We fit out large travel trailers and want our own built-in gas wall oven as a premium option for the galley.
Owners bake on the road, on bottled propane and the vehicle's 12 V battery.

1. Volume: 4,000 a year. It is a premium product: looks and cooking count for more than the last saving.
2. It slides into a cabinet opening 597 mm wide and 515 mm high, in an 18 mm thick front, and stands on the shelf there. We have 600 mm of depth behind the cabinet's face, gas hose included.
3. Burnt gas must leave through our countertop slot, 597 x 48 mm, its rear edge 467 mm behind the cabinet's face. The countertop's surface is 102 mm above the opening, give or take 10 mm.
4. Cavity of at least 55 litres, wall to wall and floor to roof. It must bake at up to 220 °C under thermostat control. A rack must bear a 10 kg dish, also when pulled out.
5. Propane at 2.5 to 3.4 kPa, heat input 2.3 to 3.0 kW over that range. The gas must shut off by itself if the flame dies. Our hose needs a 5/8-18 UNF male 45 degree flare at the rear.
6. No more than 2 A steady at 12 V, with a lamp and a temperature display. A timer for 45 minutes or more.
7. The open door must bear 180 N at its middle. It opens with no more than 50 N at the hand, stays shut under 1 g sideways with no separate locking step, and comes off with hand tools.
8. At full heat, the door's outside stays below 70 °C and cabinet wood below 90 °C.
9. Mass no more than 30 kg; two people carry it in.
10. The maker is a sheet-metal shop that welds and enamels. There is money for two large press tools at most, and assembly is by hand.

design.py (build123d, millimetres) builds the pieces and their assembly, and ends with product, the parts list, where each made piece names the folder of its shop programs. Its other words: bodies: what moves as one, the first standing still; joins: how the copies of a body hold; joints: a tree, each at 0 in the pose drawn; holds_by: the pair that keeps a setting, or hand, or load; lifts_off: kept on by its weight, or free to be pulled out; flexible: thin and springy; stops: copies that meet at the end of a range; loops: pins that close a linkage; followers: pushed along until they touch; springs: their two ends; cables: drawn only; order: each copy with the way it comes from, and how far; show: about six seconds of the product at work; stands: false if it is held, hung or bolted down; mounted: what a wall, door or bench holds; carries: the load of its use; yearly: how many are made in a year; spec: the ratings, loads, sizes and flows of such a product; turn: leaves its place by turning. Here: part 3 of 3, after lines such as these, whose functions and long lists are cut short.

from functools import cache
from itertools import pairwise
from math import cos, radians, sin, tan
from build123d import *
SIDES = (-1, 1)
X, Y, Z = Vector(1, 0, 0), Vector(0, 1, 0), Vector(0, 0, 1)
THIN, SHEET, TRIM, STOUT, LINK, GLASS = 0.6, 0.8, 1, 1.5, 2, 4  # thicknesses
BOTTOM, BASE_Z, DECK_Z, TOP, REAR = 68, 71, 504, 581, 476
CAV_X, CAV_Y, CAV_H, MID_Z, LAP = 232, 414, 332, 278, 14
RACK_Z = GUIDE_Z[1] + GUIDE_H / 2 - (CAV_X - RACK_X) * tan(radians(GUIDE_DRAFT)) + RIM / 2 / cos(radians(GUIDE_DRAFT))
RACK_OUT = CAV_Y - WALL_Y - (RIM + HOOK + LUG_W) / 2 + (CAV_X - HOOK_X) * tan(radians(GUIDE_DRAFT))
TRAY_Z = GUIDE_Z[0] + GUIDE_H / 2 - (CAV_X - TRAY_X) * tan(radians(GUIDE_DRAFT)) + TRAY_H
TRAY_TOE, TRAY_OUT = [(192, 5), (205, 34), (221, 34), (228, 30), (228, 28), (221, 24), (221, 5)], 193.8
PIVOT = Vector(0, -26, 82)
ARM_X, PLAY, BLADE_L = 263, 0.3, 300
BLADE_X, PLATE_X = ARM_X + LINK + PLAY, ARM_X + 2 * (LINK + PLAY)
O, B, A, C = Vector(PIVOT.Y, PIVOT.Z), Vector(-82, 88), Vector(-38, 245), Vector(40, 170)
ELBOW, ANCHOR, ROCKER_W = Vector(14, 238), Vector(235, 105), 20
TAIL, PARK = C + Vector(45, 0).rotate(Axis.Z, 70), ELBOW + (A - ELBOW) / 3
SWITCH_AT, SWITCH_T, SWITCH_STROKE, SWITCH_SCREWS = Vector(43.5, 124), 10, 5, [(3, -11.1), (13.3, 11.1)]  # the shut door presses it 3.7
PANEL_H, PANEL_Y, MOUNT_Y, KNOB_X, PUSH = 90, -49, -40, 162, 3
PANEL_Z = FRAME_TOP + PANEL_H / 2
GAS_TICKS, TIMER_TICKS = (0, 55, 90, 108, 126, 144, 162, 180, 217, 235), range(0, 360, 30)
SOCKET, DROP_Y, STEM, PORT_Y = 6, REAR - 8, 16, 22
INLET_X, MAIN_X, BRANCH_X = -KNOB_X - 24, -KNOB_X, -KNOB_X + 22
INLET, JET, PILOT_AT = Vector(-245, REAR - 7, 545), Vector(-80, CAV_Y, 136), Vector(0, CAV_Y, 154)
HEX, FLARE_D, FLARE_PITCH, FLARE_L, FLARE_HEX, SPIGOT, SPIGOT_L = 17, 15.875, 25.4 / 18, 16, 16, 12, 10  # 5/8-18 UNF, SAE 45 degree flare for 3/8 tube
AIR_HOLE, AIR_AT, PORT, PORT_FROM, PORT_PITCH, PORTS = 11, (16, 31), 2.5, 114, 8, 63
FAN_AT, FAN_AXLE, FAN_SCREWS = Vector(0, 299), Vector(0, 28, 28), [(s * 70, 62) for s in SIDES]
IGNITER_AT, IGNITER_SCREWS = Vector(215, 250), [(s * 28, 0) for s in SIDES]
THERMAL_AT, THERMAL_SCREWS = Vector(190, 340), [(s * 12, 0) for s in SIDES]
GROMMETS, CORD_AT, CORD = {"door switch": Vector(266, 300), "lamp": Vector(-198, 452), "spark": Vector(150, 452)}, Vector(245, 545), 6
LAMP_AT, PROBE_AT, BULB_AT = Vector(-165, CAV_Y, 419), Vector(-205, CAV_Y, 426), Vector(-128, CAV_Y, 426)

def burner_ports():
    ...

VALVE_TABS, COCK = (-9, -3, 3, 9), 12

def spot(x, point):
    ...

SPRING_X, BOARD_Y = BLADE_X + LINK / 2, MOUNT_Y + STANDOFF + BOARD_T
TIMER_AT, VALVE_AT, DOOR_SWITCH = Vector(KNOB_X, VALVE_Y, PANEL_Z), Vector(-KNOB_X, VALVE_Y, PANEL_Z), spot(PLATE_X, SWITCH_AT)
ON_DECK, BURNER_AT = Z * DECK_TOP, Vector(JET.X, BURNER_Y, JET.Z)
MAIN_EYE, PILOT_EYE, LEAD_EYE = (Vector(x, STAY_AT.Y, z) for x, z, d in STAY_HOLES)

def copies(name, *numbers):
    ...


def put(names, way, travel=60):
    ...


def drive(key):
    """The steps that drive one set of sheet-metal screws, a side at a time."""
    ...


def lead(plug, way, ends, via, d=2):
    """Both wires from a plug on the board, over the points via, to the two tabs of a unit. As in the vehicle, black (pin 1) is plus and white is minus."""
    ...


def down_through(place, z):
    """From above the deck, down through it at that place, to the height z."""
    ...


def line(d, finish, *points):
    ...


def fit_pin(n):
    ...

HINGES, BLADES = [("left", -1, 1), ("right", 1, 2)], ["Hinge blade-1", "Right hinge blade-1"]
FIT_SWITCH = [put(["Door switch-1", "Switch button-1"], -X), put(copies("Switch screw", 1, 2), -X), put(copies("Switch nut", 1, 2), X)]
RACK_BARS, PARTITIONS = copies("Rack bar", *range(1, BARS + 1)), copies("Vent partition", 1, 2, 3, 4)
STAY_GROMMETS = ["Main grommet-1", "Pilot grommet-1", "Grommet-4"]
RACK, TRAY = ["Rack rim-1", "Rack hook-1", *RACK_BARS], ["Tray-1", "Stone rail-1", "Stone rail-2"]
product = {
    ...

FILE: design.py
    "bodies": {
        "frame": ["Front frame-1"],
        "door": ["Door panel-1", "Inner pane-1", "Middle pane-1", "Outer glass-1", "Glass rail-1", "Handle-1", "Door catch-1",
                 *drive("door")[0]["put"], *copies("Hinge pin", 2, 6), *copies("Clip", 2, 6), *BLADES, *copies("Blade screw", 1, 2, 3, 4), *copies("Lock washer", 9, 10, 11, 12),
                 *[c for name in ("Pane rail", "Handle spacer", "Handle washer", "Handle screw", "Lock washer", "Catch screw", "Catch nut") for c in copies(name, 1, 2)]],
        **{f"{side} arm": copies("Hinge arm", n) for side, s, n in HINGES},
        **{f"{side} rocker": [f"Rocker-{n}", f"Hinge pin-{4 * n - 1}", f"Clip-{4 * n - 1}"] for side, s, n in HINGES},
        "rack": RACK, "tray": TRAY + ["Stone-1"], "gas knob": ["Valve spindle-1", "Knob-1", "Knob spring-1"], "timer knob": ["Timer spindle-1", "Knob-2", "Knob spring-2"],
        "fan wheel": ["Fan wheel-1"], "button": ["Switch button-1"],
    },

    "joins": [
        # tight seams all round the cavity, the flue and the burner's cap; spot welds along the other laps; resistance welds on the rack
        *[[a, b, "weld"] for a, others in {
            "Front frame-1": ["Cavity floor-1", "Cavity roof-1", *copies("Cavity wall", 1, 2), *copies("Hinge receiver", 1, 2)],
            "Cavity floor-1": ["Cavity back-1", *copies("Cavity wall", 1, 2)], "Cavity roof-1": ["Cavity back-1", "Baffle-1", *copies("Cavity wall", 1, 2)],
            "Cavity back-1": ["Flue-1", *copies("Cavity wall", 1, 2)], "Door panel-1": copies("Pane rail", 1, 2),
            "Hinge receiver-1": copies("Hinge nut", 1, 2), "Hinge receiver-2": copies("Hinge nut", 3, 4),
            "Left upright-1": copies("Fixing spacer", 1, 2), "Right upright-1": ["Catch keeper-1", *copies("Fixing spacer", 3, 4)],
            "Rack rim-1": RACK[1:], "Tray-1": TRAY[1:], "Fascia-1": ["Control plate-1"], "Burner-1": ["Burner cap-1", "Burner bridge-1"],
            "Deck-1": copies("Vent bracket", 1, 2), "Vent channel-1": PARTITIONS,
            "Flue sleeve-1": ["Flue sleeve-2", "Vent partition-1"], "Flue sleeve-2": ["Vent partition-3"]}.items() for b in others],
        # heat-resisting silicone
        *[[a, b, "glue"] for a, b in (("Inner pane-1", "Door panel-1"), ("Middle pane-1", "Pane rail-1"), ("Middle pane-1", "Pane rail-2"), ("Outer glass-1", "Glass rail-1"),
                                      ("Control glass-1", "Fascia-1"), ("Display lens-1", "Fascia-1"))],
        # water-glass cement
        ["Rear wool-1", "Cavity back-1", "glue"], ["Joint wool-1", "Cavity back-1", "glue"], ["Floor wool-1", "Cavity floor-1", "glue"],
        *[["Blanket-1", c, "glue"] for c in copies("Cavity wall", 1, 2)],
        *[[f"{name}-{n}", f"Flue sleeve-{3 - n}", "glue"] for name in ("Sleeve wool", "Vent wool") for n in (1, 2)],
        ["Flue seal-1", "Flue-1", "glue"], *[[c, "Vent channel-1", "glue"] for c in copies("Vent tape", 1, 2)],  # their own adhesive
        ["Inlet fitting-1", "Inlet pipe-1", "solder"], ["Inlet fitting-1", "Inlet bracket-1", "solder"],  # silver-brazed by torch
        # each nut squeezes its olive onto the tube and into the port's cone, and can be undone
        *[[nut, tube, "crimp"] for nut, tube in zip(copies("Tube nut", 1, 2, 3) + copies("Pilot nut", 1, 2), ["Inlet pipe-1"] + 2 * ["Main tube-1"] + 2 * ["Pilot tube-1"])],
        *[[c, "Control plate-1", "press"] for c in copies("Standoff", 1, 2, 3, 4)],
        *[[f"Clinch nut-{n}", f"Vent bracket-{n}", "press"] for n in (1, 2)],
        ["Knob spring-1", "Valve spindle-1", "clamp"], ["Knob spring-2", "Timer spindle-1", "clamp"], *[[f"Knob spring-{n}", f"Knob-{n}", "press"] for n in (1, 2)],
        ["Door seal-1", "Front frame-1", "snap"], ["Lamp holder-1", "Cavity back-1", "snap"], *[[c, "Deck-1", "snap"] for c in copies("Grommet", 1, 2, 3)],
        *[[c, "Tube stay-1", "snap"] for c in STAY_GROMMETS],
        ["Carrying grip-1", "Left panel-1", "snap"], ["Carrying grip-2", "Right panel-1", "snap"],
        ["Stone-1", "Stone rail-1", "rests"], ["Stone-1", "Stone rail-2", "rests"],
    ],
    "joints": [
        {"name": "door", "type": "hinge", "on": "frame", "moves": "door", "at": PIVOT, "axis": -X, "range": [0, 90], "holds_by": ["Door catch-1", "Catch keeper-1"]},
        *[{"name": f"{side} arm", "type": "hinge", "on": "door", "moves": f"{side} arm", "at": spot(s * ARM_X, B), "axis": X} for side, s, n in HINGES],
        *[{"name": f"{side} rocker", "type": "hinge", "on": f"{side} arm", "moves": f"{side} rocker", "at": spot(s * BLADE_X, A), "axis": X} for side, s, n in HINGES],
        # pushed home and lifted at the back, rack and tray also come right out
        {"name": "rack", "type": "slide", "on": "frame", "moves": "rack", "at": (0, CAV_Y, RACK_Z), "axis": -Y, "range": [0, RACK_OUT], "lifts_off": True},
        {"name": "tray", "type": "slide", "on": "frame", "moves": "tray", "at": (0, CAV_Y, TRAY_Z), "axis": -Y, "range": [0, TRAY_OUT], "lifts_off": True},
        # the gas knob leaves its off notch only when pushed in, and the valve's spring brings it out again
        {"name": "gas", "type": "turn-slide", "on": "frame", "moves": "gas knob", "at": VALVE_AT, "axis": Y, "range": {"slide": [0, PUSH], "turn": [-GAS_TICKS[-1], 0]},
         "holds_by": ["Valve spindle-1", "Gas valve-1"]},
        # the timer's clockwork takes its knob back to 0, at 6 degrees a minute
        {"name": "timer", "type": "hinge", "on": "frame", "moves": "timer knob", "at": TIMER_AT, "axis": Y, "range": [0, 360], "holds_by": ["Timer spindle-1", "Timer-1"]},
        {"name": "fan", "type": "hinge", "on": "frame", "moves": "fan wheel", "at": ON_DECK + FAN_AT + FAN_AXLE, "axis": X},
        {"name": "door switch", "type": "slide", "on": "frame", "moves": "button", "at": DOOR_SWITCH, "axis": Y, "range": [0, SWITCH_STROKE]},
    ],
    "loops": [{"between": [f"{side} rocker", "frame"], "at": spot(s * BLADE_X, C), "axis": X} for side, s, n in HINGES],
    "stops": [*[{"joint": "door", "at": 0, "between": [f"Rocker-{n}", f"Hinge screw-{2 * n - 1}"]} for n in (1, 2)],
              {"joint": "door", "at": 90, "between": ["Door catch-1", "Catch keeper-1"]}, {"joint": "tray", "at": 0, "between": ["Tray-1", "Cavity back-1"]},
              {"joint": "rack", "at": 0, "between": ["Rack rim-1", "Cavity back-1"]}, {"joint": "rack", "at": RACK_OUT, "between": ["Rack hook-1", "Cavity wall-1"]},
              {"joint": "tray", "at": TRAY_OUT, "between": ["Tray-1", "Cavity wall-1"]}],
    "followers": [{"joint": "door switch", "between": ["Switch button-1", BLADES[1]], "toward": -1}],
    "springs": [{"copy": f"Door spring-{n}", "from": [f"{side} rocker", spot(s * SPRING_X, TAIL)], "to": ["frame", spot(s * SPRING_X, ANCHOR)]} for side, s, n in HINGES],
    "cables": [  # the wires are insulated with silicone, for 180 C; those of probe, lamp and spark are nickel in mica and glass braid, for 450 C
        *lead("valve switch", Z, [VALVE_AT + (x, 16.5, -26) for x in VALVE_TABS[:2]], [((-100, 4, 530), -X)]),
        *lead("spark switch", Z, [VALVE_AT + (x, 16.5, -26) for x in VALVE_TABS[2:]], [((-90, 12, 534), -X)], d=1.4),
        *lead("probe", -Y, [PROBE_AT + (s * 2, SHEET + 4, 0) for s in SIDES], [((-112, 250, 535), Y), *down_through(GROMMETS["lamp"] - Y * 1.1, 470)], d=1.4),
        *lead("lamp", -Y, [LAMP_AT + (s * 5, 28, 0) for s in SIDES], [((-105, 250, 530), Y), *down_through(GROMMETS["lamp"] + Y * 1.1, 470)]),
        *lead("fan", -X, [ON_DECK + FAN_AT + FAN_AXLE + (128, s * 4, 0) for s in SIDES], [((150, 290, 538), Y)]),
        *lead("thermal switch", -Z, [ON_DECK + THERMAL_AT + (s * 6, 0, 20) for s in SIDES], [((165, 270, 550), Y)]),
        *lead("igniter", Y, [ON_DECK + IGNITER_AT + (s * 8, -21, 14) for s in SIDES], [((190, 160, 532), Y)]),
        *lead("door switch", -Y, [DOOR_SWITCH + (-5, 24, z) for z in (-6, 4)],
              [*down_through(GROMMETS["door switch"], 120), ((260, 260, 80), -Y), ((260, 140, 84), -Y)]),
        *lead("supply", Y, [(CORD_AT.X + s * 1.1, REAR + 150, CORD_AT.Y) for s in SIDES], [((CORD_AT.X, 200, 555), Y), ((CORD_AT.X, REAR - 40, CORD_AT.Y), Y)]),
        line(CORD, "black rubber", ((CORD_AT.X, REAR - 40, CORD_AT.Y), Y), ((CORD_AT.X, REAR + 150, CORD_AT.Y), Y)),  # their sheath, which the gland grips
        line(3, "white rubber", (ON_DECK + IGNITER_AT + (0, 23, 14), Y), *down_through(GROMMETS["spark"], 210), (PILOT_AT + (34, 30, 14), -X - Z), (PILOT_AT + (16, 12, 0), -Y)),  # spark lead
        line(2, "copper", (VALVE_AT + (21, 40, -26), -Z), ((-146, 24, 530), Y), (LEAD_EYE - X * 1.5, Y), ((-148, 452, 500), -Z), ((-146, 446, 240), -Z),
             (PILOT_AT + (-34, 30, 14), X - Z), (PILOT_AT + (-16, 12, 0), -Y)),  # thermocouple
        line(1.5, "copper", (VALVE_AT + (0, 40, -22), -Z), ((-156, 24, 533), Y), (LEAD_EYE + X * 1.5, Y), ((-140, 450, 500), -Z), ((-136, 450, 460), -Z), (BULB_AT + Y * (SHEET + 4), -Y)),  # capillary
    ],
    "order": [
        *[{"group": f"{side} receiver", "steps": [{"put": copies("Hinge receiver", n)}, put(copies("Hinge nut", 2 * n - 1, 2 * n), Y)]} for side, s, n in HINGES],
        {"put": ["Front frame-1"]}, put(["@left receiver"], Y), put(["@right receiver"], Y), put(["Cavity floor-1"], Y, 420),
        {"group": "roof", "steps": [{"put": ["Cavity roof-1"]}, put(["Baffle-1"], -Z)]}, put(["@roof"], Y, 420),
        *[{"put": copies("Cavity wall", n), "path": [X * s * 9, Y * 420]} for side, s, n in HINGES],
        put(["Cavity back-1"], Y), put(["Flue-1"], Y),
        # cavity, door panel, tray and rack are enamelled once welded, before anything is fitted to them
        put(["Jet holder-1", "Pilot-1"], -Y, 440), put(["Holder washer-1", "Wall washer-1"], Y), put(["Holder nut-1", "Wall nut-1"], Y), put(["Jet-1"], -Y),
        {"put": ["Lamp holder-1", "Lamp bulb-1", "Lamp cover-1"], "path": [-Y * 70, -Z * 30, -Y * 420]},
        {"group": "burner", "steps": [{"put": ["Burner-1"]}, put(["Burner cap-1"], -X, 10), put(["Burner bridge-1"], -Z)]},
        {"put": ["@burner"], "path": [-Y * 14, Z * 8, -Y * 420]}, put(copies("Burner screw", 1, 2), Z, 20),
        *[step for side, s, n in HINGES for step in (
            {"group": f"{side} hinge", "steps": [{"put": copies("Hinge plate", n)}, put(copies("Rocker", n), X * -s, 20), *fit_pin(4 * n), *(FIT_SWITCH if s > 0 else [])]},
            put([f"@{side} hinge"], Y, 460), put(copies("Hinge screw", 2 * n - 1, 2 * n), X * -s, 12),
            put(copies("Door spring", n), X * s))],
        put(["Floor wool-1"], -Z), put(["Base-1"], -Z), *drive("base"), put(["Blanket-1"], Z, 520), put(["Rear wool-1"], Y),
        *[{"group": f"bracket {n}", "steps": [{"put": copies("Vent bracket", n)}, put(copies("Clinch nut", n), -Z)]} for n in (1, 2)],
        {"group": "deck", "steps": [{"put": ["Deck-1"]}, put(["@bracket 1"], Z), put(["@bracket 2"], Z), put(copies("Grommet", 1, 2, 3), Z)]},
        put(["@deck"], Z, 120), *drive("deck"), put(["Flue seal-1"], Z), put(["Hood-1"], Z, 100), *drive("hood"), put(["Fan housing-1", "Fan wheel-1"], Z, 100), *drive("fan"),
        put(["Igniter-1", "Thermal switch-1"], Z, 100), *drive("igniter"), put(copies("Small screw", 1, 2), Z, 20),
        put(["Left panel-1"], -X), put(["Right panel-1"], X), *drive("sides"), put(["Carrying grip-1"], -X), put(["Carrying grip-2"], X),
        {"group": "left upright", "steps": [{"put": ["Left upright-1"]}, put(copies("Fixing spacer", 1, 2), -X)]},
        {"group": "right upright", "steps": [{"put": ["Right upright-1"]}, put(["Catch keeper-1", *copies("Fixing spacer", 3, 4)], X)]},
        put(["@left upright"], -Y), put(["@right upright"], -Y), *drive("uprights"),
        {"group": "controls", "steps": [
            {"put": ["Control plate-1"]}, put(copies("Standoff", 1, 2, 3, 4), -Y), put(["Fascia-1"], -Y), put(["Control glass-1", "Display lens-1"], -Y),
            put(["Display board-1"], Y), put(copies("Board washer", 1, 2, 3, 4), Y), put(copies("Board screw", 1, 2, 3, 4), Y),
            put(["Gas valve-1", "Valve spindle-1"], Y), put(["Timer-1", "Timer spindle-1"], Y), put(copies("Lock washer", 3, 4, 5, 6), -Y), put(copies("Unit screw", 1, 2, 3, 4), -Y)]},
        put(["@controls"], -Y, 100), *drive("controls"),
        *[step for n in (1, 2) for step in ({"group": f"knob {n}", "steps": [{"put": copies("Knob", n)}, put(copies("Knob spring", n), Y)]}, put([f"@knob {n}"], -Y))],
        put(["Probe-1", "Thermostat bulb-1"], Y, 120), *[{"put": copies(name, 2, 3), "path": [-Y * 70, -Z * 30, -Y * 420]} for name in ("Wall washer", "Wall nut")],
        {"group": "inlet", "steps": [{"put": ["Inlet fitting-1"]}, put(["Inlet bracket-1"], -Y), put(["Inlet pipe-1"], -Y), put(["Tube nut-1"], -Y)]},
        {"group": "tubes", "steps": [{"put": ["Tube stay-1"]}, put(STAY_GROMMETS, Y), put(["Pilot tube-1"], Y, 400), put(["Main tube-1"], Y, 400),
                                     put(copies("Tube nut", 2, 3) + copies("Pilot nut", 1, 2), -Y)]},
        put(["@tubes"], Y, 470), put(["@inlet"], Y, 470), *drive("stay"), *drive("inlet"), put(["Joint wool-1"], Y),
        put(["Rear panel-1"], Y), *drive("rear"), put(["Cord gland-1"], Y), put(["Gland nut-1"], -Y, 20), put(["Top cover-1"], Z), *drive("cover"), put(["Door seal-1"], -Y),
        *[step for side, s, n in HINGES for step in (  # each rocker is parked by a nail in its hole until the door is on
            {"group": f"{side} blade", "steps": [{"put": [BLADES[n - 1]]}, put(copies("Hinge arm", n), Z), *fit_pin(4 * n - 2)]},
            put([f"@{side} blade"], -Y), *fit_pin(4 * n - 3), *fit_pin(4 * n - 1))],
        {"group": "door", "steps": [
            {"put": ["Door panel-1"]}, put(copies("Pane rail", 1, 2), -Z, 100),
            put(["Door catch-1"], X), put(copies("Catch screw", 1, 2), X), put(copies("Catch nut", 1, 2), -X, 6),
            put(["Inner pane-1"], Z), put(["Middle pane-1"], -Z), put(copies("Handle spacer", 1, 2), -Z),
            {"group": "outer glass", "steps": [{"put": ["Outer glass-1"]}, put(["Glass rail-1"], Z)]}, put(["@outer glass"], -Z), *drive("door"),
            put(copies("Handle washer", 1, 2), -Z), put(["Handle-1"], -Z), put(copies("Lock washer", 1, 2), Z), put(copies("Handle screw", 1, 2), Z)]},
        put(["@door"], -Y, 320), put(copies("Lock washer", 9, 10, 11, 12), Z), put(copies("Blade screw", 1, 2, 3, 4), Z),
        {"group": "tray", "steps": [{"put": TRAY[:1]}, put(TRAY[1:], Z)]}, {"group": "laden tray", "steps": [{"put": ["@tray"]}, put(["Stone-1"], Z)]}, {"put": ["@laden tray"], "path": [Z * 20, -Y * 520]},
        {"group": "rack", "steps": [{"put": RACK[:1]}, put(RACK_BARS, Z), put(["Rack hook-1"], -Z)]}, {"put": ["@rack"], "path": [Z * 26, -Y * 520]},
        {"group": "sleeve", "steps": [{"put": ["Flue sleeve-1"]}, put(["Flue sleeve-2"], Z, 150)]},
        {"group": "vent", "steps": [{"put": ["Vent channel-1"]}, put(PARTITIONS, Z), put(["@sleeve"], -Z), put(copies("Vent wool", 1, 2), Z),
                                    put(["Sleeve wool-1"], -Y), put(["Sleeve wool-2"], Y), put(copies("Vent tape", 1, 2), -Z)]},
        put(["@vent"], Z), put(copies("Lock washer", 7, 8), Z), put(copies("Vent screw", 1, 2), Z, 160), put(["Grille-1"], Z), *drive("grille"),
    ],
    "show": [
        {"move": {"gas.slide": PUSH}, "seconds": 0.3}, {"move": {"gas.turn": -55}, "seconds": 0.5}, {"light": True, "move": {"gas.slide": 0}, "seconds": 0.3},
        {"move": {"rack": 160}, "seconds": 0.8}, {"move": {"rack": 0}, "seconds": 0.8}, {"move": {"door": 90}, "seconds": 1.3},
        {"move": {"gas.turn": -180, "timer": 180, "fan": 1440}, "seconds": 1}, {"move": {"door": 0}, "seconds": 1.3},
    ],
    "carries": [{"on": RACK_BARS[3:7], "newtons": 136}],
    "stands": False,
    # four wood screws clamp the spacers (the door's seal unhooks for the lower two); the body also stands on a shelf, and the vent lies on the countertop
    "mounted": copies("Fixing spacer", 1, 2, 3, 4),
    "spec": {
        "volts": 12, "watts": 20, "grams": 35000, "hot": {"Burner-1": 400, "Burner cap-1": 400, "Burner bridge-1": 300, "Pilot-1": 500}, "mates": [["Inlet fitting-1", "5/8-18"]],
        "loads": [{"on": "Inner pane-1", "newtons": 220}],  # a roast set down on the open door
        # propane goes from the inlet to the jet, and on its way from port to port of the valve
        "flows": [*[{"of": "propane", "bar": 0.034, "in": start, "out": end, "open": {"gas.turn": -180}, "shut": {"gas.turn": 0}, "bore": 3}
                    for start, end in ((INLET + Y * FLARE_HEX, JET), [(x, PORT_Y - SOCKET - 2, PANEL_Z) for x in (INLET_X, MAIN_X)])],
                  {"of": "air", "in": BURNER_AT - Y * AIR_AT[0], "out": BURNER_AT + burner_ports()[-1], "bore": 10}],  # the jet blows the gas into this air
    },
}
